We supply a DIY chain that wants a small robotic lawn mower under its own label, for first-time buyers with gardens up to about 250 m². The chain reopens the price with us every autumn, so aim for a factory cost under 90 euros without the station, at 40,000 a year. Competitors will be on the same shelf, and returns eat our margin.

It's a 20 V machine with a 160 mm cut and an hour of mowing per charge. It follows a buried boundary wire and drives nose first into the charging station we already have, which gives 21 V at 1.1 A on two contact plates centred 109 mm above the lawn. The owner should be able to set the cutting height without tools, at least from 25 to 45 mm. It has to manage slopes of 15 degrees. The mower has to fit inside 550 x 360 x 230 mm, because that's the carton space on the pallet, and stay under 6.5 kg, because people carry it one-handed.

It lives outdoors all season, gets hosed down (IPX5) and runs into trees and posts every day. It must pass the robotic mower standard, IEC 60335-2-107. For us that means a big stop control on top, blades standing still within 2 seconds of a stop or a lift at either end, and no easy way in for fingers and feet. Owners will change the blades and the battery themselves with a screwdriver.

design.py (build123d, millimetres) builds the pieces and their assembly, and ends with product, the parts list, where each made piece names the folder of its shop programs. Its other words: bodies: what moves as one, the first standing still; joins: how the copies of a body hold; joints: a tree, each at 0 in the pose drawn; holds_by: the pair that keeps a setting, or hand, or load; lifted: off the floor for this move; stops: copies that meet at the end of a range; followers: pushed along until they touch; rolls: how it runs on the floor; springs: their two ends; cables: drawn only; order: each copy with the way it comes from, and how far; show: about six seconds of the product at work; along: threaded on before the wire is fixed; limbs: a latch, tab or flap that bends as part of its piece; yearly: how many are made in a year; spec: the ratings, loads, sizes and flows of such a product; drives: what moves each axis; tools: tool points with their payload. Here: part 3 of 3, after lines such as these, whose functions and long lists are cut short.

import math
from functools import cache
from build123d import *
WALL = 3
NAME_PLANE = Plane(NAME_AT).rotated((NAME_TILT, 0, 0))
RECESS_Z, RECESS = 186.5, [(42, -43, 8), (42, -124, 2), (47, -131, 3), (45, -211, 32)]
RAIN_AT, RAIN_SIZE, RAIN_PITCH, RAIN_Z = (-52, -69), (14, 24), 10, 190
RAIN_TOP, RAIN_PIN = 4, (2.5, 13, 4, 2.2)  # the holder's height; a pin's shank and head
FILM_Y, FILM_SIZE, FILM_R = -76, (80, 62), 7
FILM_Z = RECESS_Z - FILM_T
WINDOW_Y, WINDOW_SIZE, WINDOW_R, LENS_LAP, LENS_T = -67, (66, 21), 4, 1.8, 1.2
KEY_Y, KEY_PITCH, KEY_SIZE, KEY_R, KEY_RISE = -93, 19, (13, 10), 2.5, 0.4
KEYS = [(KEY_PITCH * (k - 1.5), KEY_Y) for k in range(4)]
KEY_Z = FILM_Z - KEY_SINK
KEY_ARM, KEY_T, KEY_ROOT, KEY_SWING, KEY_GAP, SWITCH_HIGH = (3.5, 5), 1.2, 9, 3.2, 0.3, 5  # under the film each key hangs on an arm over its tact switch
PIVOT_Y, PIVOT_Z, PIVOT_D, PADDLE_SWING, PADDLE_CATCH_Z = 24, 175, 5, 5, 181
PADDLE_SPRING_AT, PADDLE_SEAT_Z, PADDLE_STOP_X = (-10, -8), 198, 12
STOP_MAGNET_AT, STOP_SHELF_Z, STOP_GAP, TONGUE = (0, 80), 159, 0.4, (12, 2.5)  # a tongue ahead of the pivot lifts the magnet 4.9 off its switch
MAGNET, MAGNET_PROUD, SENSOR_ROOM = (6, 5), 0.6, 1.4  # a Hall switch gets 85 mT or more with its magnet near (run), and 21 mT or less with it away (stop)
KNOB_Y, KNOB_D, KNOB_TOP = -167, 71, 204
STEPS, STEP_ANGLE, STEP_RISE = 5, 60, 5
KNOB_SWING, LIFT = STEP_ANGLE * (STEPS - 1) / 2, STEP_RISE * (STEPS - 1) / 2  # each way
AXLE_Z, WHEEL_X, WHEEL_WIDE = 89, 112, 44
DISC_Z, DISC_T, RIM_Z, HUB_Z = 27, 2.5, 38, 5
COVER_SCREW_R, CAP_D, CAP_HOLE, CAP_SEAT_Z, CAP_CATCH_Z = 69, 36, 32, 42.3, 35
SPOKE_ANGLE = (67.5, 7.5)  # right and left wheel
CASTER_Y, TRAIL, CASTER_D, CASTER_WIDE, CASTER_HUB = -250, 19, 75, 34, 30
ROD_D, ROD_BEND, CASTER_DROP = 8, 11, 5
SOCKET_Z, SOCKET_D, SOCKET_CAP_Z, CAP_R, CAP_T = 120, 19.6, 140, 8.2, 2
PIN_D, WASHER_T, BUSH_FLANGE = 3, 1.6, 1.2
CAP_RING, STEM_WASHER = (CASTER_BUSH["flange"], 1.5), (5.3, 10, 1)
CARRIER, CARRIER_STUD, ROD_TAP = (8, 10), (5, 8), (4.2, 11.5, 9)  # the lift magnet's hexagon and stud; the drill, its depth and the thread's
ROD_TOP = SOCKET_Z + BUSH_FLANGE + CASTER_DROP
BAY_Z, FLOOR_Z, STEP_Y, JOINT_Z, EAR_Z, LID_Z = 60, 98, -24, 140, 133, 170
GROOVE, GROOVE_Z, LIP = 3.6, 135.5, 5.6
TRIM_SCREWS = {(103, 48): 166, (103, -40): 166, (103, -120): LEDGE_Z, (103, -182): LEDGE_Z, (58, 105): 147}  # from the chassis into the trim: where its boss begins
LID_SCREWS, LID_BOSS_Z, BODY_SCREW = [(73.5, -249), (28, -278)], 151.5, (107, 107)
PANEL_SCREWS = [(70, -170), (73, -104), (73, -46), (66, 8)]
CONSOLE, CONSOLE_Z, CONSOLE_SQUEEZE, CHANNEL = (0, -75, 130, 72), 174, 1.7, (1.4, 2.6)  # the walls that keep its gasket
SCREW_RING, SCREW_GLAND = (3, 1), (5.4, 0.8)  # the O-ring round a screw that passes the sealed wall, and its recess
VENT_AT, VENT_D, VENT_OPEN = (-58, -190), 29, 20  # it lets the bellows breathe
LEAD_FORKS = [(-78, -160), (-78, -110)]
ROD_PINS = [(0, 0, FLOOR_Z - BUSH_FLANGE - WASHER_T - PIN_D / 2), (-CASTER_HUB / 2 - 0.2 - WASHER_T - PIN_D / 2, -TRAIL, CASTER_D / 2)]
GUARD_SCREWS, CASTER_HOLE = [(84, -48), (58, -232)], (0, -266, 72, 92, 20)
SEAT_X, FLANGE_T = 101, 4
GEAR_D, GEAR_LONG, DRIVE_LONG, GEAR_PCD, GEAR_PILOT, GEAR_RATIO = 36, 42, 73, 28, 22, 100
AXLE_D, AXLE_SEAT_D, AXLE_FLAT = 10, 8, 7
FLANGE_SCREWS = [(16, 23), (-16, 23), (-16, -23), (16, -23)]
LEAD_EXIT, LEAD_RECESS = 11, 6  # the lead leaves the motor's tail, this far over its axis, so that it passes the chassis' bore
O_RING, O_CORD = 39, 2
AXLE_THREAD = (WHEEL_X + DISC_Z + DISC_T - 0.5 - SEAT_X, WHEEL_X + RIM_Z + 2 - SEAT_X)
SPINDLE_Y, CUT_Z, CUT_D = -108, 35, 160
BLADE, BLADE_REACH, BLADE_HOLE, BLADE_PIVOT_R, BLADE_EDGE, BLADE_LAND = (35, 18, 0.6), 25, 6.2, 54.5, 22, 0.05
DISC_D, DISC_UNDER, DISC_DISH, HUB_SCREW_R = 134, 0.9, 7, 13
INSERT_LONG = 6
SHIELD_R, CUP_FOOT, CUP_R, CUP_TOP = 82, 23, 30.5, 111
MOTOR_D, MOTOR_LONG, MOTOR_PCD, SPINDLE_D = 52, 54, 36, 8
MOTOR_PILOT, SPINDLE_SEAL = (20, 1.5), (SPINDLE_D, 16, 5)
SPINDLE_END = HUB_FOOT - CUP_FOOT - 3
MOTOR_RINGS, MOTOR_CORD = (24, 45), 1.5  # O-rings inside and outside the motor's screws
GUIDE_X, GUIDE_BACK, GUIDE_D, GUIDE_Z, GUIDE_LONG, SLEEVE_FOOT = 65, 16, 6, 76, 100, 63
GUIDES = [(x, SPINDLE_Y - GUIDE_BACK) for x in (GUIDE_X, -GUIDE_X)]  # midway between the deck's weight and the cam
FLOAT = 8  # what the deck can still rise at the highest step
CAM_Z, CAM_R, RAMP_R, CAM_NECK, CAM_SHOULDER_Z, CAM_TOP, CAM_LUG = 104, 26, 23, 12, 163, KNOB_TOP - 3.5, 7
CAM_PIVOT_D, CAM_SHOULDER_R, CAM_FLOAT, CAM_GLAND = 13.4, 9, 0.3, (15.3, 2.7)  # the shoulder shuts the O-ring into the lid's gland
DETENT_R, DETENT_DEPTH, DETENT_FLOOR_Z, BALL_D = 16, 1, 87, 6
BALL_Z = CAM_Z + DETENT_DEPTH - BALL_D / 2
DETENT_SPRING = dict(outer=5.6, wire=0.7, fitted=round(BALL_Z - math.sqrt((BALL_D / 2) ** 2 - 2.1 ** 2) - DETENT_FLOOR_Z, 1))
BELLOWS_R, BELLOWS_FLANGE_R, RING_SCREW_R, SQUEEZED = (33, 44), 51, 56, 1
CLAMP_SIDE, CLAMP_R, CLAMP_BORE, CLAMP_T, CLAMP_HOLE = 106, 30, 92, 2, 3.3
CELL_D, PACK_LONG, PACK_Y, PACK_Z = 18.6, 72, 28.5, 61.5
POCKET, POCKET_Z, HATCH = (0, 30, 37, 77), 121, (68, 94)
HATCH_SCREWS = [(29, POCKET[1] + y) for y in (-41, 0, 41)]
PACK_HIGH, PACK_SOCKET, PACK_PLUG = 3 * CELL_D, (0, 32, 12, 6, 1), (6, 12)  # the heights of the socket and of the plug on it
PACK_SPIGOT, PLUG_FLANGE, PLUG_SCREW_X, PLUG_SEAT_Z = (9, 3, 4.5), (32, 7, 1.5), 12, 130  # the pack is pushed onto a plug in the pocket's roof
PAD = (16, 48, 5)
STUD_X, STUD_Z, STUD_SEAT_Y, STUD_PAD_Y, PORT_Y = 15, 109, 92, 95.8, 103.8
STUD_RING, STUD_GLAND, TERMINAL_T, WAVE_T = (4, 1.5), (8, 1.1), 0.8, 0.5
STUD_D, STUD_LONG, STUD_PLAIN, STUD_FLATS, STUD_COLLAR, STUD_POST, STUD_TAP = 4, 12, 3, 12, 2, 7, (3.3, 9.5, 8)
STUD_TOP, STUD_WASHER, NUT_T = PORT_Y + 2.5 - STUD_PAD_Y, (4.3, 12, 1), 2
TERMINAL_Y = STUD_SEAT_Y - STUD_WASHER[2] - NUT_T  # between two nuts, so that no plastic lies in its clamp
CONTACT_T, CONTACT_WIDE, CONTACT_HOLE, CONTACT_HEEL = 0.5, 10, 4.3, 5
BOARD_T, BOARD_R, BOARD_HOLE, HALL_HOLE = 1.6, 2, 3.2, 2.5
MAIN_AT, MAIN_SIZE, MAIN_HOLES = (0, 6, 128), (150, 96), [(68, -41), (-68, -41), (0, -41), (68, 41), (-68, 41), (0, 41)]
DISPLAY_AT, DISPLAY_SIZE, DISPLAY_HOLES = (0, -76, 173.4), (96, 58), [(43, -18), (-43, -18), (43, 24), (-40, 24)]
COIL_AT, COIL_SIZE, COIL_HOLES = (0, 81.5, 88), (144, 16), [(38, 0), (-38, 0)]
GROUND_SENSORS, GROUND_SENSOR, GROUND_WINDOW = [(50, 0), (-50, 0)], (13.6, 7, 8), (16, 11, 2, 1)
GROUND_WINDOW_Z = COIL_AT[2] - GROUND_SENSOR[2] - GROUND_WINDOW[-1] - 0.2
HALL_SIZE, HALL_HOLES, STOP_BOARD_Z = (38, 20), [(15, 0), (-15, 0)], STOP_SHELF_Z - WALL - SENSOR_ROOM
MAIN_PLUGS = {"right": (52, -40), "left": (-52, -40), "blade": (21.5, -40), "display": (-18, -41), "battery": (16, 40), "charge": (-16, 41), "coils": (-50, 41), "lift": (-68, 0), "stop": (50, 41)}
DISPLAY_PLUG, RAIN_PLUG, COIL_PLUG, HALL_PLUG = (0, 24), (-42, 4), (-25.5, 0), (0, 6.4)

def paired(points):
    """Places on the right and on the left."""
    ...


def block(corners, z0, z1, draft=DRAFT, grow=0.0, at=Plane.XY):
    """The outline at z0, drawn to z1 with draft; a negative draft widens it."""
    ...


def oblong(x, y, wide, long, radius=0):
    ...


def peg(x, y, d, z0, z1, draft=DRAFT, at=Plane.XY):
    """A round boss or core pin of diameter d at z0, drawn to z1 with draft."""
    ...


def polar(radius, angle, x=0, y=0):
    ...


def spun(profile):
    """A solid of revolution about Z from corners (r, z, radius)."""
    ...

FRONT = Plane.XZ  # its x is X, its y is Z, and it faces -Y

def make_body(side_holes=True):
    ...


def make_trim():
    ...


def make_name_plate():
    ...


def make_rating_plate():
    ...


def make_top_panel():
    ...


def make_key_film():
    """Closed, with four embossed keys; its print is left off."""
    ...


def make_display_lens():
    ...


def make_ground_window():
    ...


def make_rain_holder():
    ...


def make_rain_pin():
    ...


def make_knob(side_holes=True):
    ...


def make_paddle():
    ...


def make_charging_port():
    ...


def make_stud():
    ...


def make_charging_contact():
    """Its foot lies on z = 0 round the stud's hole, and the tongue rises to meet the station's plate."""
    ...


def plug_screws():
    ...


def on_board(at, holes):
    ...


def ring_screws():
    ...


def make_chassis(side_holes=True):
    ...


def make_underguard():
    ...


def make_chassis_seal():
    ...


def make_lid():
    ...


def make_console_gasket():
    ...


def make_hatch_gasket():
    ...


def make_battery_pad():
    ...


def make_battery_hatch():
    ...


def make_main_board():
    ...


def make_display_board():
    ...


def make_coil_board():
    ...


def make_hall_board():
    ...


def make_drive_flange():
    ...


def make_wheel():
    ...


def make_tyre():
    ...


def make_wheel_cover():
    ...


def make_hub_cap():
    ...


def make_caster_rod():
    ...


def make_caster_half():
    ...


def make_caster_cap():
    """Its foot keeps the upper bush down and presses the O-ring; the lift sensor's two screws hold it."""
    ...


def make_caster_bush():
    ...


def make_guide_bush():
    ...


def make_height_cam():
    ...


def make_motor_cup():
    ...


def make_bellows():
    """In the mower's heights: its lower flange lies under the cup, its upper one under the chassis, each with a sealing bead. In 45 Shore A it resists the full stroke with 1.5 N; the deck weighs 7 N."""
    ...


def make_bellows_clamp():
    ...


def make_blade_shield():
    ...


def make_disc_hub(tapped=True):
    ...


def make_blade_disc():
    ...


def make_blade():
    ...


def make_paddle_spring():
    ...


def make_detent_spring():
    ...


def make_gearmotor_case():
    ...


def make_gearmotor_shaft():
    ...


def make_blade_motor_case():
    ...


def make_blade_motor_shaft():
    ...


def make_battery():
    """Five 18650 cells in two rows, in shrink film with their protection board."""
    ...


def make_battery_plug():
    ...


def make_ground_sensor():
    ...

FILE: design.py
def make_lift_magnet():
    with BuildPart() as carrier:
        with BuildSketch():
            RegularPolygon(CARRIER[0] / 2, 6, major_radius=False)
        extrude(amount=CARRIER[1])
        add(peg(0, 0, CARRIER_STUD[0], 0, -CARRIER_STUD[1], 0))
    return carrier.part


def make_lip_seal(d, outer, wide):
    r, h = d / 2, (outer - d) / 2
    with BuildPart() as seal:
        add(spun([(r + a * h, b * wide) for a, b in ((0.93, 0), (1, 0.1), (1, 1), (0.75, 1), (0.72, 0.3), (0.4, 0.3), (0.45, 0.9), (0.25, 0.95), (0, 0.72), (0.2, 0.28), (0.22, 0))]))
    return seal.part


def make_screw(d, long, head, high, point=0.0):
    """A pan head screw with a cross recess; point is the length of a thread-forming screw's tip."""
    tip = [(0.1 * d, -long), (d / 2, point - long)] if point else [(0.39 * d, -long), (d / 2, 0.12 * d - long)]
    with BuildPart() as screw:
        add(spun([(0, -long), *tip, (d / 2, 0), (head / 2, 0), (head / 2, 0.55 * high), (0.31 * head, high), (0, high)]))
        with PolarLocations(0, 2, 0, 180):
            add(block(oblong(0, 0, 0.52 * head, 0.13 * head), high, 0.4 * high, 5), mode=Mode.SUBTRACT)
    return screw.part


def make_tapping_screw(d, long):
    return make_screw(d, long, 1.9 * d, 0.83 * d, 0.8 * d)


def make_blade_screw():
    with BuildPart() as screw:
        add(spun([(0, -DISC_UNDER - 6), (2, -DISC_UNDER - 6), (2, -DISC_UNDER), (3, -DISC_UNDER), (3, 0), (5, 0), (5, 0.8), (3, 2.4), (0, 2.4)]))
        with PolarLocations(0, 2, 0, 180):
            add(block(oblong(0, 0, 4.6, 1.1), 2.4, 0.6, 5), mode=Mode.SUBTRACT)
    return screw.part


def make_ring(bore, outer, high):
    with BuildPart() as ring:
        add(peg(0, 0, outer, 0, high, 0))
        if bore:
            add(peg(0, 0, bore, 0, high, 0), mode=Mode.SUBTRACT)
    return ring.part


def make_nut(d, flats, high, collar=0.0):
    with BuildPart() as nut:
        with BuildSketch():
            RegularPolygon(flats / 2, 6, major_radius=False)
        extrude(amount=high)
        if collar:
            add(peg(0, 0, 0.94 * flats, high, high + collar, 20))
        add(peg(0, 0, d, 0, high + collar, 0), mode=Mode.SUBTRACT)
    return nut.part


def make_o_ring(bore, cord):
    with BuildPart() as ring:
        Torus((bore + cord) / 2, cord / 2)
    return ring.part


def make_ball():
    with BuildPart() as ball:
        Sphere(BALL_D / 2)
    return ball.part


def make_insert():
    with BuildPart() as insert:
        add(peg(0, 0, 5, 0, -INSERT_LONG, 0) - peg(0, 0, 4, 0, -INSERT_LONG, 0))
    return insert.part


def make_ring_terminal():
    with BuildPart() as terminal:
        add(peg(0, 0, 8, 0, TERMINAL_T, 0))
        add(block(oblong(0, 5, 2.8, 6), 0, TERMINAL_T, 0))
        add(peg(0, 1.6, 3.2, -7, -12, 0, FRONT))
        add(peg(0, 0, 4.3, 0, TERMINAL_T, 0), mode=Mode.SUBTRACT)
    return terminal.part


# Where the pieces sit


def up(x, y, z):
    return Pos(x, y, z)


def down(x, y, z):
    return Pos(x, y, z) * Rot(0, 180, 0)


def facing(point, way, x_dir):
    return Location(Plane(point, x_dir=x_dir, z_dir=way))


SIDES = (1, -1)
DRIVES = [facing((side * SEAT_X, 0, AXLE_Z), (side, 0, 0), (0, side, 0)) for side in SIDES]
AXLES = [drive * Rot(0, 0, angle) for drive, angle in zip(DRIVES, SPOKE_ANGLE)]
WHEELS = [axle * Pos(0, 0, WHEEL_X - SEAT_X) for axle in AXLES]
CASTER = Pos(0, CASTER_Y, 0)
CASTER_SIDES = [CASTER * facing((0, -TRAIL, CASTER_D / 2), (side, 0, 0), (0, 1, 0)) for side in SIDES]
DECK = Pos(0, SPINDLE_Y, CUT_Z)
BLADES = [DECK * Rot(0, 0, 60 + 120 * k) * Pos(BLADE_PIVOT_R, 0, 0) for k in range(3)]
STUDS = [facing((side * STUD_X, 0, STUD_Z), (0, 1, 0), (side, 0, 0)) for side in SIDES]
HALL_BOARDS = [up(0, CASTER_Y, SOCKET_CAP_Z + SENSOR_ROOM), down(*STOP_MAGNET_AT, STOP_BOARD_Z) * Rot(0, 0, 180)]
DETENT_AT = (0, KNOB_Y - DETENT_R)

if __name__ == "__main__":
    m3, m4 = (lambda long: make_screw(3, long, 5.6, 2.4)), (lambda long: make_screw(4, long, 8, 3.1))
    long_screw, short_screw = make_tapping_screw(2.9, 13), make_tapping_screw(2.9, 9.5)
    housing_screw, nose_screw, lid_screw, body_screw = (make_tapping_screw(3.9, long) for long in (45, 25, 16, 13))
    sensor_screw, cap_screw, gearbox_screw, stud = make_tapping_screw(2.2, 6.5), make_tapping_screw(2.2, 13), m3(10), make_stud()
    motor_screw, shield_screw, disc_screw, blade_screw = m4(10), m4(12), m4(8), make_blade_screw()
    flange, gearmotor, axle = make_drive_flange(), make_gearmotor_case(), make_gearmotor_shaft()
    wheel, tyre, cover, cap = make_wheel(), make_tyre(), make_wheel_cover(), make_hub_cap()
    axle_seal, flange_ring, wheel_washer, wheel_nut = make_lip_seal(AXLE_D, 17, 5), make_o_ring(O_RING, O_CORD), make_ring(6.4, 12, WASHER_T), make_nut(6, 10, 5.2, 1.8)
    caster_half, caster_bush, caster_washer, cross_pin = make_caster_half(), make_caster_bush(), make_ring(8.4, 16, WASHER_T), make_ring(1.8, PIN_D, 12)
    guide, guide_bush, blade, insert = make_ring(0, GUIDE_D, GUIDE_LONG), make_guide_bush(), make_blade(), make_insert()
    contact, terminal, nut, wave_washer, stud_ring = make_charging_contact(), make_ring_terminal(), make_nut(STUD_D, 7, NUT_T), make_ring(4.3, 9, WAVE_T), make_o_ring(*STUD_RING)
    hall_board, rain_pin, screw_ring, seat_washer = make_hall_board(), make_rain_pin(), make_o_ring(*SCREW_RING), make_ring(*STUD_WASHER)
    ground_sensor, ground_window = make_ground_sensor(), make_ground_window()
    assembly = Compound(children=[
        Location((0, 0, 0)) * make_chassis(),  # Chassis-1
        Location((0, 0, GROOVE_Z)) * make_chassis_seal(),  # Chassis seal-1
        Location((0, 0, 0)) * make_lid(),  # Chassis lid-1
        Location((*VENT_AT, FLOOR_Z + WALL)) * make_ring(0, VENT_D, 0.4),  # Vent membrane-1
        Location((0, 0, 0)) * make_underguard(),  # Underguard-1
        *[down(x, y, FLOOR_Z - WALL) * body_screw for x, y in paired(GUARD_SCREWS)],  # Guard screw
        Location((0, 0, 0)) * make_body(),  # Body-1
        Location((0, 0, 0)) * make_rating_plate(),  # Rating plate-1
        Location((0, 0, 0)) * make_trim(),  # Trim-1
        Location(NAME_PLANE) * make_name_plate(),  # Name plate-1
        Location((0, 0, 0)) * make_top_panel(),  # Top panel-1
        Location((*CONSOLE[:2], LID_Z)) * make_console_gasket(),  # Console gasket-1
        Location((0, FILM_Y, FILM_Z)) * make_key_film(),  # Key film-1
        Location((0, WINDOW_Y, FILM_Z - LENS_T)) * make_display_lens(),  # Display lens-1
        Location((*RAIN_AT, RAIN_Z)) * make_rain_holder(),  # Rain sensor holder-1
        *[up(RAIN_AT[0], RAIN_AT[1] + side * RAIN_PITCH / 2, RAIN_Z + RAIN_TOP - 1) * rain_pin for side in SIDES],  # Rain pin
        Location((0, 0, 0)) * make_paddle(),  # Stop paddle-1
        Location((*PADDLE_SPRING_AT, LID_Z)) * make_paddle_spring(),  # Paddle spring-1
        Location((*STOP_MAGNET_AT, STOP_SHELF_Z + STOP_GAP)) * make_ring(0, *MAGNET),  # Magnet-1
        *[down(x, y, EAR_Z) * housing_screw for x, y in paired(list(TRIM_SCREWS)[:-1])],  # Housing screw
        *[down(x, y, EAR_Z) * nose_screw for x, y in paired(list(TRIM_SCREWS)[-1:])],  # Nose screw
        *[down(x, y, EAR_Z) * lid_screw for x, y in paired(LID_SCREWS)],  # Lid screw
        *[down(x, y, JOINT_Z) * body_screw for x, y in paired([BODY_SCREW])],  # Body screw
        *[down(x, y, LID_Z - WALL) * long_screw for x, y in paired(PANEL_SCREWS)],  # Panel screw
        *[up(x, y, LID_Z - SCREW_GLAND[1] / 2) * screw_ring for x, y in paired(PANEL_SCREWS)],  # Screw O-ring
        *[place * flange for place in DRIVES],  # Drive flange
        *[place * gearmotor for place in DRIVES],  # Gearmotor
        *[place * axle for place in AXLES],  # Gearmotor shaft
        *[place * up(0, 0, FLANGE_T) * axle_seal for place in DRIVES],  # Axle seal
        *[place * up(0, 0, 0.75) * flange_ring for place in DRIVES],  # Flange O-ring
        *[place * up(*polar(GEAR_PCD / 2, 45 + 90 * k), FLANGE_T) * gearbox_screw for place in DRIVES for k in range(4)],  # Gearbox screw
        *[place * up(x, y, FLANGE_T) * long_screw for place in DRIVES for x, y in FLANGE_SCREWS],  # Flange screw
        *[place * down(0, 0, HUB_Z) * caster_washer for place in WHEELS],  # Hub washer
        *[place * wheel for place in WHEELS],  # Wheel
        *[place * tyre for place in WHEELS],  # Tyre
        *[place * cover for place in WHEELS],  # Wheel cover
        *[place * down(*polar(COVER_SCREW_R, 120 * k), DISC_Z) * long_screw for place in WHEELS for k in range(3)],  # Cover screw
        *[place * up(0, 0, DISC_Z + DISC_T) * wheel_washer for place in WHEELS],  # Wheel washer
        *[place * up(0, 0, DISC_Z + DISC_T + WASHER_T) * wheel_nut for place in WHEELS],  # Wheel nut
        *[place * cap for place in WHEELS],  # Hub cap
        CASTER * make_caster_rod(),  # Caster rod-1
        *[place * caster_half for place in CASTER_SIDES],  # Caster wheel half
        *[CASTER * place * caster_bush for place in (down(0, 0, FLOOR_Z), up(0, 0, SOCKET_Z))],  # Caster bush
        *[place * caster_washer for place in (CASTER * down(0, 0, FLOOR_Z - BUSH_FLANGE), *(side * up(0, 0, CASTER_HUB / 2 + 0.2) for side in CASTER_SIDES))],  # Caster washer
        *[CASTER * facing((x, y - 6, z), (0, 1, 0), (1, 0, 0)) * cross_pin for x, y, z in ROD_PINS],  # Cross pin
        CASTER * up(0, 0, ROD_TOP) * make_ring(*STEM_WASHER),  # Stem washer-1
        CASTER * up(0, 0, ROD_TOP + STEM_WASHER[2]) * make_lift_magnet(),  # Lift magnet-1
        CASTER * up(0, 0, SOCKET_Z + BUSH_FLANGE / 2) * make_o_ring(*CAP_RING),  # Cap O-ring-1
        CASTER * make_caster_cap(),  # Caster cap-1

        Location((0, KNOB_Y, 0)) * make_knob(),  # Height knob-1
        Location((0, KNOB_Y, 0)) * make_height_cam(),  # Height cam-1
        Location((0, KNOB_Y, CAM_SHOULDER_Z + CAM_FLOAT + CAM_GLAND[1] / 2)) * make_o_ring(CAM_NECK, O_CORD),  # Cam O-ring-1
        Location((*DETENT_AT, DETENT_FLOOR_Z)) * make_detent_spring(),  # Detent spring-1
        Location((*DETENT_AT, BALL_Z)) * make_ball(),  # Detent ball-1
        *[up(x, y, GUIDE_Z) * guide for x, y in GUIDES],  # Guide pin
        DECK * make_motor_cup(),  # Motor cup-1
        *[DECK * place(x, -GUIDE_BACK, z) * guide_bush for place, z in ((down, SLEEVE_FOOT + BUSH_FLANGE), (up, CUP_TOP)) for x, _ in GUIDES],  # Guide bush
        DECK * up(0, 0, CUP_FOOT + 2.425) * make_o_ring(MOTOR_RINGS[0], MOTOR_CORD),  # Inner motor O-ring-1
        DECK * up(0, 0, CUP_FOOT + 2.425) * make_o_ring(MOTOR_RINGS[1], MOTOR_CORD),  # Outer motor O-ring-1
        DECK * down(0, 0, CUP_FOOT + 3 - MOTOR_PILOT[1]) * make_lip_seal(*SPINDLE_SEAL),  # Spindle seal-1
        DECK * up(0, 0, CUP_FOOT + 3) * make_blade_motor_case(),  # Blade motor-1
        DECK * up(0, 0, CUP_FOOT + 3) * make_blade_motor_shaft(),  # Blade motor shaft-1
        *[DECK * down(*polar(MOTOR_PCD / 2, 120 * k), CUP_FOOT) * motor_screw for k in range(3)],  # Motor screw
        Location((0, SPINDLE_Y, 0)) * make_bellows(),  # Bellows-1
        Location((0, SPINDLE_Y, FLOOR_Z - SQUEEZED - CLAMP_T)) * make_bellows_clamp(),  # Bellows clamp-1
        *[down(x, y, FLOOR_Z - SQUEEZED - CLAMP_T) * short_screw for x, y in ring_screws()],  # Clamp screw
        DECK * make_blade_shield(),  # Blade shield-1
        *[DECK * down(*polar(MOTOR_PCD / 2, 60 + 120 * k), CUP_FOOT - SQUEEZED - 2.5) * shield_screw for k in range(3)],  # Shield screw
        DECK * make_disc_hub(),  # Disc hub-1
        DECK * down(0, 0, DISC_DISH) * motor_screw,  # Spindle screw-1
        DECK * make_blade_disc(),  # Blade disc-1
        *[DECK * down(*polar(HUB_SCREW_R, 120 * k), DISC_DISH) * disc_screw for k in range(3)],  # Disc screw
        *[place * down(0, 0, DISC_UNDER) * insert for place in BLADES],  # Blade insert
        *[place * blade for place in BLADES],  # Blade
        *[place * down(0, 0, 0) * blade_screw for place in BLADES],  # Blade screw
        Location((0, PACK_Y, PACK_Z)) * make_battery(),  # Battery-1
        Location((0, PACK_Y, PACK_Z + PACK_HIGH + PACK_PLUG[0])) * make_battery_plug(),  # Battery plug-1
        *[up(x, y, PLUG_SEAT_Z + PLUG_FLANGE[2]) * short_screw for x, y in plug_screws()],  # Plug screw
        Location((0, PACK_Y, POCKET_Z - PAD[2])) * make_battery_pad(),  # Battery pad-1
        Location((0, 0, 0)) * make_battery_hatch(),  # Battery hatch-1
        Location((*POCKET[:2], BAY_Z - SQUEEZED)) * make_hatch_gasket(),  # Hatch gasket-1
        *[down(x, y, BAY_Z - SQUEEZED - 2.5) * short_screw for x, y in paired(HATCH_SCREWS)],  # Hatch screw
        Location((0, 0, 0)) * make_charging_port(),  # Charging port-1
        *[place * up(0, 0, PORT_Y + 2.5) * contact for place in STUDS],  # Charging contact
        *[facing((side * STUD_X, TERMINAL_Y, STUD_Z), (0, -1, 0), (1, 0, 0)) * terminal for side in SIDES],  # Ring terminal
        *[place * up(0, 0, STUD_PAD_Y) * stud for place in STUDS],  # Charging stud
        *[place * up(0, 0, STUD_PAD_Y - STUD_GLAND[1] / 2) * stud_ring for place in STUDS],  # Stud O-ring
        *[place * up(0, 0, y) * wave_washer for y in (TERMINAL_Y - TERMINAL_T - WAVE_T, PORT_Y + 2.5 + CONTACT_T) for place in STUDS],  # Stud washer
        *[place * down(0, 0, STUD_SEAT_Y) * seat_washer for place in STUDS],  # Seat washer
        *[place * down(0, 0, y) * nut for y in (TERMINAL_Y + NUT_T, TERMINAL_Y - TERMINAL_T - WAVE_T) for place in STUDS],  # Stud nut
        *[place * up(0, 0, PORT_Y + 2.5 + CONTACT_T + WAVE_T) * disc_screw for place in STUDS],  # Contact screw
        Location(MAIN_AT) * make_main_board(),  # Main board-1
        Location(DISPLAY_AT) * make_display_board(),  # Display board-1
        Location(COIL_AT) * make_coil_board(),  # Coil board-1
        *[Pos(COIL_AT) * down(x, y, 0) * ground_sensor for x, y in GROUND_SENSORS],  # Ground sensor
        *[up(x, y, GROUND_WINDOW_Z) * ground_window for x, y in on_board(COIL_AT, GROUND_SENSORS)],  # Ground window
        *[place * hall_board for place in HALL_BOARDS],  # Hall board
        *[Pos(MAIN_AT) * up(x, y, BOARD_T) * short_screw for x, y in MAIN_HOLES[:-1]],  # Main board screw
        *[Pos(DISPLAY_AT) * down(x, y, 0) * short_screw for x, y in DISPLAY_HOLES],  # Display screw
        *[Pos(COIL_AT) * up(x, y, BOARD_T) * short_screw for x, y in COIL_HOLES],  # Coil board screw
        *[HALL_BOARDS[0] * up(x, y, BOARD_T) * cap_screw for x, y in HALL_HOLES],  # Cap screw
        *[HALL_BOARDS[1] * up(x, y, BOARD_T) * sensor_screw for x, y in HALL_HOLES],  # Sensor screw
    ])


def named(piece, first, last=None):
    """The names of a piece's copies from first to last."""
    return [f"{piece}-{k}" for k in range(first, (last or first) + 1)]


def put(copies, way=None, travel=60, **more):
    return {"put": [copies] if isinstance(copies, str) else copies, **({"from": list(way), "travel": travel} if way else {}), **more}


def made(folder, material, finish, **more):
    return {"folder": folder, "material": material, "finish": finish, **more}


def tapped(d, pitch, spots, start, end):
    return [{"male": False, "d": d, "pitch": pitch, "from": [x, y, start], "to": [x, y, end]} for x, y in spots]


def locked_screw(d, pitch, long, more=""):
    thread = {"male": True, "d": d, "pitch": pitch, "from": [0, 0, 0], "to": [0, 0, -long]}
    return {"bought": f"pan head screw ISO 7045 M{d} x {long}, stainless, with thread lock{more}", "finish": "stainless steel", "material": "stainless steel 304", "grams": round(0.005 * d * d * (long + 2.5 * d), 1), "threads": [thread]}


def lead(wires, start, points, end, across=(1, 0, 0)):
    """Wires (diameter, colour) side by side, at first along across, that leave the first point along start and reach the last along end. A point's fourth value names a body other than the frame."""
    spots = [Vector(p[:3]) for p in points]
    ways = [Vector(start), *((b - p).normalized() + (p - a).normalized() for a, p, b in zip(spots, spots[1:], spots[2:])), Vector(end)]
    shifts = [sum(d for d, _ in wires[:k]) + (wire[0] - sum(d for d, _ in wires)) / 2 for k, wire in enumerate(wires)]
    ways, sides = [way.normalized() for way in ways], [Vector(across)]
    for way in ways[1:-1]:
        sides.append((sides[-1] - way * sides[-1].dot(way)).normalized())
    sides.append(Vector(math.copysign(1, sides[-1].X), 0, 0))
    through = lambda shift: [[p[3] if len(p) > 3 else "frame", [round(v, 2) for v in Vector(p[:3]) + side * shift], [round(v, 3) for v in way]] for p, way, side in zip(points, ways, sides)]
    return [{"d": d, "finish": f"{colour} rubber", "through": through(shift)} for (d, colour), shift in zip(wires, shifts)]


def plug(name):
    return (MAIN_AT[0] + MAIN_PLUGS[name][0], MAIN_AT[1] + MAIN_PLUGS[name][1], MAIN_AT[2] + BOARD_T + 6)


def drive_steps(n, side):
    out, back = (side, 0, 0), (-side, 0, 0)
    return [
        {"group": f"drive {n}", "steps": [
            put(f"Drive flange-{n}"), put(f"Axle seal-{n}", out, 20), put([f"Gearmotor-{n}", f"Gearmotor shaft-{n}"], back, 70),
            put(named("Gearbox screw", 4 * n - 3, 4 * n), out, 20), put(f"Flange O-ring-{n}", back, 90)]},
        put(f"@drive {n}", out, 100), put(named("Flange screw", 4 * n - 3, 4 * n), out, 30)]


def wheel_steps(n, side):
    out = (side, 0, 0)
    return [
        {"group": f"wheel {n}", "steps": [put(f"Wheel-{n}"), put(f"Tyre-{n}", out, 60), put(f"Wheel cover-{n}", out, 40), put(named("Cover screw", 3 * n - 2, 3 * n), (-side, 0, 0), 50)]},
        put(f"Hub washer-{n}", out, 40), put(f"@wheel {n}", out, 70), put(f"Wheel washer-{n}", out, 30), put(f"Wheel nut-{n}", out, 30), put(f"Hub cap-{n}", out, 30)]


ABOVE, BELOW, AHEAD, BEHIND = (0, 0, 1), (0, 0, -1), (0, 1, 0), (0, -1, 0)
BLACK, GREY, DARK, GREEN, RED = "#2a2a2c plastic", "#70767c plastic", "#303030 plastic", "#8cc63f plastic", "#d8282c plastic"
MOTOR_WIRES = [(2.4, "grey"), (1.5, "yellow"), (1.5, "green"), (1.5, "blue")]  # the five-core Hall cable and the three phases
SUPPLY_WIRES = [(1.2, "red"), (1.2, "black")]
GEARMOTOR = f"brushless gear motor {GEAR_D} mm, 18 V 15 W, {GEAR_RATIO}:1, 35 rpm, 2 N m, with Hall sensors"
BLADE_MOTOR = f"brushless motor {MOTOR_D} mm, 18 V 35 W, 3000 rpm, 0.05 N m per A, with Hall sensors"
PACK = "lithium-ion battery pack 5INR19/66, 18 V 2 Ah 36 Wh, with protection board, thermistor and keyed 3-pole socket"

product = {
    "name": "Robotic lawn mower, 20 V, 160 mm cut",
    "yearly": 40000,
    "pieces": {
        "Chassis": made("chassis", "ABS", BLACK),
        "Chassis seal": made("chassis_seal", "foam", "white rubber"),
        "Chassis lid": made("chassis_lid", "ABS", BLACK),
        "Underguard": made("underguard", "ABS", BLACK),
        "Body": made("body", "ASA", BLACK),
        "Rating plate": made("rating_plate", "ASA", "#343436 plastic"),
        "Trim": made("trim", "ASA", GREY),
        "Name plate": made("name_plate", "ASA", BLACK),
        "Top panel": made("top_panel", "ASA", "#3a383c plastic"),
        "Console gasket": made("console_gasket", "foam", "black rubber"),
        "Key film": made("key_film", "PET", "clear"),
        "Display lens": made("display_lens", "PC", "#4a4042 plastic"),
        "Ground window": made("ground_window", "PC", "clear"),
        "Rain sensor holder": made("rain_holder", "ASA", BLACK),
        "Rain pin": made("rain_pin", "stainless steel 304", "stainless steel"),
        "Stop paddle": made("stop_paddle", "ASA", RED),
        "Paddle spring": made("paddle_spring", "stainless steel 304", "stainless steel"),
        "Drive flange": made("drive_flange", "PA6-GF30", BLACK),
        "Wheel": made("wheel", "PA6-GF30", DARK),
        "Tyre": made("tyre", "TPE", DARK),
        "Wheel cover": made("wheel_cover", "PP", DARK),
        "Hub cap": made("hub_cap", "ASA", GREEN),
        "Caster rod": made("caster_rod", "stainless steel 304", "stainless steel"),
        "Caster wheel half": made("caster_half", "PP", DARK),
        "Caster cap": made("caster_cap", "ABS", BLACK),
        "Caster bush": made("caster_bush", "acetal (POM)", "black plastic"),
        "Guide bush": made("guide_bush", "acetal (POM)", "white plastic"),
        "Height knob": made("height_knob", "ASA", GREEN),
        "Height cam": made("height_cam", "acetal (POM)", "white plastic"),
        "Detent spring": made("detent_spring", "stainless steel 304", "stainless steel"),
        "Motor cup": made("motor_cup", "PA6-GF30", BLACK),
        "Bellows": made("bellows", "rubber EPDM", "black rubber"),
        "Bellows clamp": made("bellows_clamp", "stainless steel 304", "stainless steel"),
        "Blade shield": made("blade_shield", "PA6-GF30", BLACK),
        "Disc hub": made("disc_hub", "aluminium A380", "aluminium"),
        "Blade disc": made("blade_disc", "PA6-GF30", BLACK),
        "Blade": made("blade", "stainless steel 420", "stainless steel"),
        "Battery pad": made("battery_pad", "foam", "black rubber"),
        "Battery hatch": made("battery_hatch", "ABS", BLACK),
        "Hatch gasket": made("hatch_gasket", "foam", "black rubber"),
        "Charging port": made("charging_port", "ASA", BLACK),
        "Charging contact": made("charging_contact", "phosphor bronze", "nickel"),
        "Charging stud": made("charging_stud", "brass C260", "nickel"),
        "Main board": made("main_board", "FR4", "green plastic"),
        "Display board": made("display_board", "FR4", "green plastic"),
        "Coil board": made("coil_board", "FR4", "green plastic"),
        "Hall board": made("hall_board", "FR4", "green plastic"),
        "Gearmotor": {"bought": GEARMOTOR, "finish": "steel", "material": "steel", "grams": 380, "threads": tapped(3, 0.5, [polar(GEAR_PCD / 2, 45 + 90 * k) for k in range(4)], 0, -7.5)},
        "Gearmotor shaft": {"bought": GEARMOTOR, "finish": "steel", "material": "steel", "grams": 35, "threads": [{"male": True, "d": 6, "pitch": 1, "from": [0, 0, AXLE_THREAD[0]], "to": [0, 0, AXLE_THREAD[1]]}]},
        "Blade motor": {"bought": BLADE_MOTOR, "finish": "aluminium", "material": "steel", "grams": 480, "threads": tapped(4, 0.7, [polar(MOTOR_PCD / 2, 60 * k) for k in range(6)], 0, 8)},
        "Blade motor shaft": {"bought": BLADE_MOTOR, "finish": "steel", "material": "steel", "grams": 13, "threads": tapped(4, 0.7, [(0, 0)], SPINDLE_END, SPINDLE_END + 9)},
        "Battery": {"bought": PACK, "finish": "blue plastic", "material": "lithium-ion cells", "grams": 280},
        "Battery plug": {"bought": "keyed 3-pole blind-mate battery plug with flange, 15 A", "finish": "yellow plastic", "material": "PA6", "grams": 3},
        "Ground sensor": {"bought": "infrared distance sensor module GP2Y0D810 with digital output, 20 to 100 mm, 3.3 V 5 mA, 3 pins", "finish": "black plastic", "material": "ABS", "grams": 1},
        "Lift magnet": {"bought": "neodymium magnet {} x {} in an aluminium hexagon carrier with an M5 stud, with thread lock".format(*MAGNET), "finish": "aluminium", "material": "aluminium", "grams": 2.5, "threads": [{"male": True, "d": CARRIER_STUD[0], "pitch": 0.8, "from": [0, 0, 0], "to": [0, 0, -CARRIER_STUD[1]]}]},
        "Axle seal": {"bought": "rotary shaft seal 10 x 17 x 5, NBR", "finish": "black rubber", "material": "rubber NBR", "grams": 2},
        "Spindle seal": {"bought": "rotary shaft seal 8 x 16 x 5, NBR", "finish": "black rubber", "material": "rubber NBR", "grams": 2},
        "Cross pin": {"bought": "slotted spring pin ISO 8752 3 x 12, stainless", "finish": "stainless steel", "material": "stainless spring steel 301", "grams": 0.4},
        "Blade screw": {"bought": "mower blade shoulder screw M4 x 6, stainless, with thread lock", "finish": "stainless steel", "material": "stainless steel 304", "grams": 2, "threads": [{"male": True, "d": 4, "pitch": 0.7, "from": [0, 0, -DISC_UNDER], "to": [0, 0, -DISC_UNDER - INSERT_LONG]}]},
        "Ring terminal": {"bought": "tinned crimp eyelet DIN 46234 4-1, for an M4 stud", "finish": "tin", "material": "copper", "grams": 0.6},
        "Vent membrane": {"bought": "self-adhesive vent membrane 29 mm, 20 mm open, on polyester", "finish": "white plastic", "material": "PET", "grams": 0.2},
        "Magnet": {"bought": "MAGNET {}x{}".format(*MAGNET)},
        "Detent ball": {"bought": f"BALL {BALL_D}"},
        "Guide pin": {"bought": f"ISO2338 {GUIDE_D}x{GUIDE_LONG}"},
        "Flange O-ring": {"bought": f"ORING {O_RING}x{O_CORD}"},
        "Cam O-ring": {"bought": f"ORING {CAM_NECK}x{O_CORD}"},
        **{f"{name} O-ring": {"bought": "ORING {}x{}".format(*size)} for name, size in (("Screw", SCREW_RING), ("Stud", STUD_RING), ("Cap", CAP_RING))},
        **{f"{name} motor O-ring": {"bought": f"ORING {d}x{MOTOR_CORD}"} for name, d in zip(("Inner", "Outer"), MOTOR_RINGS)},
        "Blade insert": {"bought": f"INSERT M4x{INSERT_LONG}"},
        "Wheel washer": {"bought": "ISO7089 M6"},
        "Wheel nut": {"bought": "ISO7040 M6"},
        **{f"{name} washer": {"bought": "ISO7089 M8"} for name in ("Caster", "Hub")},
        "Stem washer": {"bought": "ISO7089 M5"},
        "Seat washer": {"bought": "large plain washer ISO 7093 M4, stainless", "finish": "stainless steel", "material": "stainless steel 304", "grams": 0.8},
        "Stud washer": {"bought": "DIN137 M4"},
        "Stud nut": {"bought": "ISO4035 M4"},
        "Contact screw": {"bought": "ISO7045 M4x8"},
        "Gearbox screw": locked_screw(3, 0.5, 10, " and an O-ring in the head's underside"),
        **{f"{name} screw": locked_screw(4, 0.7, long) for name, long in (("Motor", 10), ("Spindle", 10), ("Shield", 12), ("Disc", 8))},
        "Housing screw": {"bought": "TAPPING 3.9x45"},
        "Nose screw": {"bought": "TAPPING 3.9x25"},
        "Lid screw": {"bought": "TAPPING 3.9x16"},
        **{f"{name} screw": {"bought": "TAPPING 3.9x13"} for name in ("Body", "Guard")},
        **{f"{name} screw": {"bought": "TAPPING 2.9x13"} for name in ("Panel", "Flange", "Cover")},
        **{f"{name} screw": {"bought": "TAPPING 2.9x9.5"} for name in ("Clamp", "Hatch", "Plug", "Main board", "Display", "Coil board")},
        "Sensor screw": {"bought": "TAPPING 2.2x6.5"},
        "Cap screw": {"bought": "TAPPING 2.2x13"},
    },
    "bodies": {
        "frame": ["Chassis-1"],
        **{name: [f"{piece}-{n}" for piece in ("Gearmotor shaft", "Hub washer", "Wheel", "Tyre", "Wheel cover", "Wheel washer", "Wheel nut", "Hub cap")] + named("Cover screw", 3 * n - 2, 3 * n) for n, name in ((1, "right wheel"), (2, "left wheel"))},
        "deck": ["Motor cup-1", *named("Guide bush", 1, 4), "Spindle seal-1", "Blade motor-1", "Blade shield-1", "Inner motor O-ring-1", "Outer motor O-ring-1", *named("Motor screw", 1, 3), *named("Shield screw", 1, 3)],
        "disc": ["Blade motor shaft-1", "Disc hub-1", "Spindle screw-1", "Blade disc-1", *named("Disc screw", 1, 3), *named("Blade insert", 1, 3), *named("Blade screw", 1, 3)],
        **{f"blade {n}": [f"Blade-{n}"] for n in (1, 2, 3)},
        "knob": ["Height knob-1", "Height cam-1"],
        "detent": ["Detent ball-1"],
        "caster": ["Caster rod-1", "Lift magnet-1", "Stem washer-1", *named("Caster washer", 1, 3), *named("Cross pin", 1, 2)],
        "caster wheel": named("Caster wheel half", 1, 2),
        "paddle": ["Stop paddle-1", "Magnet-1"],
    },
    "joins": [
        ["Vent membrane-1", "Chassis-1", "glue"], ["Rating plate-1", "Body-1", "glue"], ["Name plate-1", "Trim-1", "glue"],
        ["Key film-1", "Top panel-1", "glue"], ["Display lens-1", "Top panel-1", "glue"], ["Rain sensor holder-1", "Top panel-1", "glue"],
        ["Battery pad-1", "Chassis-1", "glue"], ["Magnet-1", "Stop paddle-1", "glue"],
        ["Height knob-1", "Height cam-1", "snap"], ["Spindle seal-1", "Motor cup-1", "press"],
        ["Caster wheel half-1", "Caster wheel half-2", "weld"],  # ultrasonic; the ridge that melts away is left off
        *[[copy, "Rain sensor holder-1", "glue"] for copy in named("Rain pin", 1, 2)],
        *[[copy, "Chassis-1", "press"] for copy in named("Guide pin", 1, 2) + named("Caster bush", 1, 2)],
        *[[copy, "Caster rod-1", "press"] for copy in named("Cross pin", 1, 2)],
        *[[copy, "Motor cup-1", "press"] for copy in named("Guide bush", 1, 4)],
        *[[copy, "Chassis-1", "glue"] for copy in named("Ground window", 1, 2)],
        *[[copy, "Coil board-1", "solder"] for copy in named("Ground sensor", 1, 2)],
        *[[copy, "Blade disc-1", "press"] for copy in named("Blade insert", 1, 3)],  # knurled and melted in
        *[[f"Axle seal-{n}", f"Drive flange-{n}", "press"] for n in (1, 2)],  # the seals' rubber coats are 0.25 oversize and drawn as fitted
        *[[f"Tyre-{n}", f"Wheel-{n}", "overmould"] for n in (1, 2)],
        *[[f"Hub cap-{n}", f"Wheel cover-{n}", "snap"] for n in (1, 2)],
    ],
    "joints": [
        {"name": "right wheel", "type": "hinge", "on": "frame", "moves": "right wheel", "at": [SEAT_X, 0, AXLE_Z], "axis": [-1, 0, 0]},
        {"name": "left wheel", "type": "hinge", "on": "frame", "moves": "left wheel", "at": [-SEAT_X, 0, AXLE_Z], "axis": [-1, 0, 0]},
        {"name": "height knob", "type": "hinge", "on": "frame", "moves": "knob", "at": [0, KNOB_Y, CAM_Z], "axis": [0, 0, 1], "range": [-KNOB_SWING, KNOB_SWING], "holds_by": ["Detent ball-1", "Height cam-1"]},
        {"name": "detent", "type": "slide", "on": "frame", "moves": "detent", "at": [*DETENT_AT, BALL_Z], "axis": [0, 0, 1], "range": [-DETENT_DEPTH, 0]},
        {"name": "deck", "type": "slide", "on": "frame", "moves": "deck", "at": [*GUIDES[0], CUT_Z + CUP_TOP], "axis": [0, 0, 1], "range": [-LIFT, LIFT + FLOAT]},
        {"name": "spindle", "type": "hinge", "on": "deck", "moves": "disc", "at": [0, SPINDLE_Y, CUT_Z + CUP_FOOT], "axis": [0, 0, 1]},
        *[{"name": f"blade {n}", "type": "hinge", "on": "disc", "moves": f"blade {n}", "at": list(place.position), "axis": [0, 0, 1]} for n, place in enumerate(BLADES, 1)],
        {"name": "caster", "type": "turn-slide", "on": "frame", "moves": "caster", "at": [0, CASTER_Y, FLOOR_Z], "axis": [0, 0, 1], "range": [-CASTER_DROP, 0], "lifted": True, "holds_by": "load"},
        {"name": "caster wheel", "type": "hinge", "on": "caster", "moves": "caster wheel", "at": [0, CASTER_Y - TRAIL, CASTER_D / 2], "axis": [-1, 0, 0]},
        {"name": "stop", "type": "hinge", "on": "frame", "moves": "paddle", "at": [0, PIVOT_Y, PIVOT_Z], "axis": [1, 0, 0], "range": [0, PADDLE_SWING]},
    ],
    "limbs": [
        {"name": f"key {n}", "of": "Top panel-1", "box": [[x - KEY_SIZE[0] / 2 + 0.6, y - KEY_SIZE[1] / 2 + 0.6, CONSOLE_Z], [x + KEY_SIZE[0] / 2 - 0.6, y + KEY_SIZE[1] / 2 - 0.6, RECESS_Z + KEY_RISE]], "at": [x, y + KEY_ROOT, KEY_Z - KEY_T / 2], "axis": [1, 0, 0], "range": [0, KEY_SWING]}
        for n, (x, y) in enumerate(KEYS, 1)],
    "stops": [
        *[{"joint": "height knob", "at": side * KNOB_SWING, "between": ["Height cam-1", "Chassis-1"]} for side in SIDES],
        {"joint": "deck", "at": -LIFT, "between": ["Guide bush-1", "Chassis-1"]},
        {"joint": "deck", "at": LIFT + FLOAT, "between": ["Guide bush-3", "Chassis lid-1"]},
        {"joint": "caster.slide", "at": 0, "between": ["Caster washer-1", "Caster bush-1"]},
        {"joint": "caster.slide", "at": -CASTER_DROP, "between": ["Stem washer-1", "Caster bush-2"]},
        {"joint": "stop", "at": 0, "between": ["Stop paddle-1", "Top panel-1"]},
        {"joint": "stop", "at": PADDLE_SWING, "between": ["Stop paddle-1", "Chassis lid-1"]},
    ],
    "followers": [
        {"joint": "deck", "between": ["Motor cup-1", "Height cam-1"], "toward": -1},
        {"joint": "detent", "between": ["Detent ball-1", "Height cam-1"], "toward": 1},
    ],
    "springs": [
        {"copy": "Paddle spring-1", "from": ["frame", [*PADDLE_SPRING_AT, LID_Z]], "to": ["paddle", [*PADDLE_SPRING_AT, PADDLE_SEAT_Z]]},
        {"copy": "Detent spring-1", "from": ["frame", [*DETENT_AT, DETENT_FLOOR_Z]], "to": ["detent", [*DETENT_AT, DETENT_FLOOR_Z + DETENT_SPRING["fitted"]]]},
        {"copy": "Bellows-1", "from": ["frame", [0, SPINDLE_Y, FLOOR_Z]], "to": ["deck", [0, SPINDLE_Y, CUT_Z + CUP_FOOT]]},  # a boot that only folds with the deck
    ],
    "drives": [
        *[{"joint": name, "by": [f"Gearmotor-{n}", f"Gearmotor shaft-{n}"], "rated": 2, "peak": 4, "speed": 210} for n, name in ((1, "right wheel"), (2, "left wheel"))],
        {"joint": "spindle", "by": ["Blade motor-1", "Blade motor shaft-1"], "rated": 0.11, "peak": 0.2, "speed": 18000},
    ],
    "rolls": {"along": [0, 1, 0], "wheels": [["right wheel", "Tyre-1"], ["left wheel", "Tyre-2"], ["caster wheel", "Caster wheel half-1", "Caster wheel half-2"]]},
    "tools": [{"on": "Blade disc-1", "at": [0, SPINDLE_Y, CUT_Z], "payload_kg": 0}],
    # Rails: battery, 18 V nominal and 21 V full, through the 8 A fuse and the power switch to the three 8 A drivers (limited to 1.7 A each wheel, 4 A the blade);
    # 5 V 1 A from the step-down regulator for the motors' Hall sensors and the buzzer; 3.3 V 0.3 A for the controller, the tilt sensor, the display, the
    # coil amplifiers and the ground, lift and stop sensors. The station's 21 V 1.1 A comes through the two contacts, a diode, a shunt and the charge switch.
    # Each motor has its own driver and one lead with three phases and five Hall wires. The ground sensors share the coils' lead.
    # Stop, a dropped caster, a ground sensor that loses the lawn, or any open wire of theirs clears a latch, whatever the controller does: the wheels' windings are
    # shorted, the blade's driver is cut, and a resistor brakes the blade in 1.3 s. After stop only the start key sets the latch again.
    # The leads of display and stop sensor have loops, so that they are plugged in with the top held 200 mm up.
    # The leads end at their sockets on the boards; their crimp housings are left off, and the rain pins' leads are spot welded
    "cables": [
        *[wire for side, name in ((1, "right"), (-1, "left")) for wire in lead(MOTOR_WIRES, (-side, 0, 0), [(side * (SEAT_X - DRIVE_LONG + LEAD_RECESS), 0, AXLE_Z + LEAD_EXIT), (side * 25.5, -1, 108), (side * 30, -16, 118), (side * 42, -42, 119), (side * 49, -62, 135), (side * 52, -48, 153), plug(name)], BELOW, AHEAD)],
        *lead(MOTOR_WIRES, ABOVE, [(0, SPINDLE_Y + 15, CUT_Z + CUP_FOOT + 3 + MOTOR_LONG, "deck"), (0, SPINDLE_Y + CUP_R + 2, CUT_Z + CUP_TOP - 9, "deck"), (9, -62, 116), (20, -52, 134), (21.5, -44, 153), plug("blade")], BELOW),
        *lead([(1.2, "white"), (2.2, "black"), (2.2, "red")], ABOVE, [(0, PACK_Y + PACK_SOCKET[1], PACK_Z + PACK_HIGH + sum(PACK_PLUG)), (8, 53, 146), plug("battery")], BELOW),
        *[wire for side, colour in ((-1, "red"), (1, "black")) for wire in lead([(1.8, colour)], ABOVE, [(side * STUD_X, TERMINAL_Y - 1.6, STUD_Z + 12), (side * 6 - 12, 78, 140), (side - 16, 57, 149), (plug("charge")[0] + side, *plug("charge")[1:])], BELOW)],
        *lead([*SUPPLY_WIRES, (3, "grey")], ABOVE, [(COIL_AT[0] + COIL_PLUG[0], COIL_AT[1], COIL_AT[2] + BOARD_T + 6), (-42, 77, 130), (-50, 60, 150), plug("coils")], BELOW),
        *lead([*SUPPLY_WIRES, (3, "grey")], BELOW, [(DISPLAY_AT[0], DISPLAY_AT[1] + DISPLAY_PLUG[1], DISPLAY_AT[2] - 5.7), *((x, y, 151) for x, y in ((-2, -42), (-4, -12), (-6, 22), (-20, 34), (-46, 34), (-58, 22), (-46, 10), (-30, 8), (-20, -6), (-18, -26))), plug("display")], BELOW),
        *lead([*SUPPLY_WIRES, (1.2, "yellow")], AHEAD, [(0, CASTER_Y + HALL_SIZE[1] / 2 - 1, SOCKET_CAP_Z + SENSOR_ROOM + BOARD_T + 2), (-45, -214, 130), *((x, y + b, FLOOR_Z + WALL + 3) for x, y in LEAD_FORKS for b in (-10, 0, 10)), (-82, -70, 126), (-80, -30, 144), (-71, -2, 148), plug("lift")], BELOW),
        *lead([*SUPPLY_WIRES, (1.2, "yellow")], BEHIND, [(STOP_MAGNET_AT[0], STOP_MAGNET_AT[1] - HALL_SIZE[1] / 2 + 1, STOP_BOARD_Z - BOARD_T - 2), (3, 54, 154), (12, 24, 155), *((x, y, 150) for x, y in ((18, -10), (32, -22), (60, -20), (74, -4), (74, 34), (59, 47))), plug("stop")], BELOW),
        *[wire for side in SIDES for wire in lead([(1.2, "black")], BELOW, [(RAIN_AT[0], RAIN_AT[1] + side * RAIN_PITCH / 2, RAIN_Z + RAIN_TOP - 1 - RAIN_PIN[1]), (RAIN_AT[0], RAIN_AT[1] - 3 + side * 2, 166), (-47, -72 + side, 160), (RAIN_PLUG[0], DISPLAY_AT[1] + RAIN_PLUG[1] + side, DISPLAY_AT[2] - 5.7)], ABOVE)],
    ],
    "order": [
        put("Chassis-1"),
        put(["Vent membrane-1", *named("Guide pin", 1, 2), "Detent spring-1", "Caster bush-2", *named("Ground window", 1, 2)], ABOVE, 70),
        put("Detent ball-1", ABOVE), put("Height cam-1", ABOVE), put("Cam O-ring-1", ABOVE, 50),

        {"group": "deck", "steps": [
            put("Motor cup-1"), put(named("Guide bush", 1, 2), BELOW, 50), put(named("Guide bush", 3, 4), ABOVE, 20),
            put(["Spindle seal-1", "Inner motor O-ring-1", "Outer motor O-ring-1"], ABOVE, 100),
            put(["Blade motor-1", "Blade motor shaft-1"], ABOVE, 120), put(named("Motor screw", 1, 3), BELOW, 30)]},
        put("@deck", ABOVE, 150),
        put("Bellows-1", BELOW, 70), put("Bellows clamp-1", BELOW, 70), put(named("Clamp screw", 1, 4), BELOW),
        *drive_steps(1, 1), *drive_steps(2, -1),
        put("Caster bush-1", BELOW, 50),
        {"group": "caster wheel", "steps": [put("Caster wheel half-1"), put("Caster wheel half-2", (-1, 0, 0), 20)]},
        {"group": "caster", "steps": [
            put("Caster rod-1"), put("Cross pin-1", AHEAD, 20), put("Caster washer-1", ABOVE, 50),
            put("Caster washer-2", (-1, 0, 0), 50), put("@caster wheel", (-1, 0, 0), 50), put("Caster washer-3", (-1, 0, 0), 20), {"put": ["Cross pin-2"], "path": [[0, 13, 0], [-20, 0, 0]]}]},
        put("@caster", BELOW, 90), put(["Stem washer-1", "Cap O-ring-1"], ABOVE, 80), put("Lift magnet-1", ABOVE, 80),
        put("Caster cap-1", ABOVE, 80), put("Hall board-1", ABOVE, 50), put(named("Cap screw", 1, 2), ABOVE, 50),
        {"group": "coils", "steps": [put("Coil board-1"), put(named("Ground sensor", 1, 2), BELOW, 15)]},
        put("@coils", ABOVE, 110), put(named("Coil board screw", 1, 2), ABOVE, 120),
        put(named("Stud O-ring", 1, 2), AHEAD, 20), put(named("Charging stud", 1, 2), AHEAD, 30),
        *[{"put": named(piece, n, n + 1), "path": [[0, -9, 0], [0, 0, 60]]} for piece, n in (("Seat washer", 1), ("Stud nut", 1), ("Ring terminal", 1), ("Stud washer", 1), ("Stud nut", 3))],
        put("Battery plug-1", ABOVE), put(named("Plug screw", 1, 2), ABOVE, 70),
        put("Main board-1", ABOVE), put(named("Main board screw", 1, 5), ABOVE, 70),
        put("Chassis seal-1", ABOVE),
        {"group": "panel", "steps": [
            put("Top panel-1"), put(["Display lens-1", "Rain sensor holder-1"], ABOVE, 20), put(["Key film-1", *named("Rain pin", 1, 2)], ABOVE, 30),
            put("Display board-1", BELOW, 30), put(named("Display screw", 1, 4), BELOW, 30)]},
        {"group": "paddle", "steps": [put("Stop paddle-1"), put("Magnet-1", BELOW, 15)]},
        {"group": "top", "steps": [
            put("Chassis lid-1"), put("Hall board-2", BELOW, 40), put(named("Sensor screw", 1, 2), BELOW, 40),
            put("Body-1", ABOVE, 140), put(named("Body screw", 1, 2), BELOW, 110), put("Rating plate-1", BEHIND, 40),
            put(["Console gasket-1", "Paddle spring-1", *named("Screw O-ring", 1, 8)], ABOVE, 50), put("@paddle", ABOVE, 50),
            put("@panel", ABOVE), put(named("Panel screw", 1, 8), BELOW, 130)]},
        put("@top", ABOVE, 140), put(named("Lid screw", 1, 4), BELOW, 160),
        put("Trim-1", ABOVE, 90), put("Name plate-1", ABOVE, 30), put(named("Housing screw", 1, 8) + named("Nose screw", 1, 2), BELOW, 180),
        put("Charging port-1", AHEAD, 70), put(named("Charging contact", 1, 2), AHEAD, 70), put(named("Stud washer", 3, 4), AHEAD, 70), put(named("Contact screw", 1, 2), AHEAD, 70),
        put("Blade shield-1", BELOW, 70), put(named("Shield screw", 1, 3), BELOW, 70),
        put("Height knob-1", ABOVE, 45),
        *wheel_steps(1, 1), *wheel_steps(2, -1),
        put("Disc hub-1", BELOW), put("Spindle screw-1", BELOW),
        {"group": "disc", "steps": [put("Blade disc-1"), put(named("Blade insert", 1, 3), BELOW, 15), put(named("Blade", 1, 3), BELOW, 15), put(named("Blade screw", 1, 3), BELOW, 15)]},
        put("@disc", BELOW, 50), put(named("Disc screw", 1, 3), BELOW),
        put("Underguard-1", BELOW, 110), put(named("Guard screw", 1, 4), BELOW, 100),
        put("Battery pad-1", BELOW, 130), put("Battery-1", BELOW, 130), put("Hatch gasket-1", BELOW, 70), put("Battery hatch-1", BELOW, 70), put(named("Hatch screw", 1, 6), BELOW, 70),
    ],
    "show": [
        {"move": {"height knob": KNOB_SWING}, "seconds": 1},
        {"move": {"height knob": -STEP_ANGLE}, "seconds": 1},
        {"move": {"roll": 560, "spindle": -2880}, "seconds": 3, "steady": True},
        {"move": {"stop": PADDLE_SWING}, "seconds": 0.5},
        {"move": {"stop": 0}, "seconds": 0.5},
    ],
    "spec": {
        "size": [320, 497, 202], "grams": 5500, "volts": 18, "ip": 5,
        "watts": 36, "run_hours": 1,  # estimated from the 36 Wh pack
        "work": [{"drive": "height knob", "by": "hand", "out": "deck", "travel": 2 * LIFT, "newtons": 9}],
        "loads": [
            {"on": "Trim-1", "newtons": 160, "way": [0, -1, 0.3], "at": [0, -320, 180]},  # carried by the handle, with a jerk of 3 g
            {"on": "Body-1", "newtons": 110, "way": [0, -1, 0], "at": [0, 156, 75]},  # running into a post
            {"joint": "height knob", "newton_metres": 3}, {"joint": "stop", "newtons": 150},
            {"joint": "right wheel", "newton_metres": 4}, {"joint": "left wheel", "newton_metres": 4},
        ],
    },
}
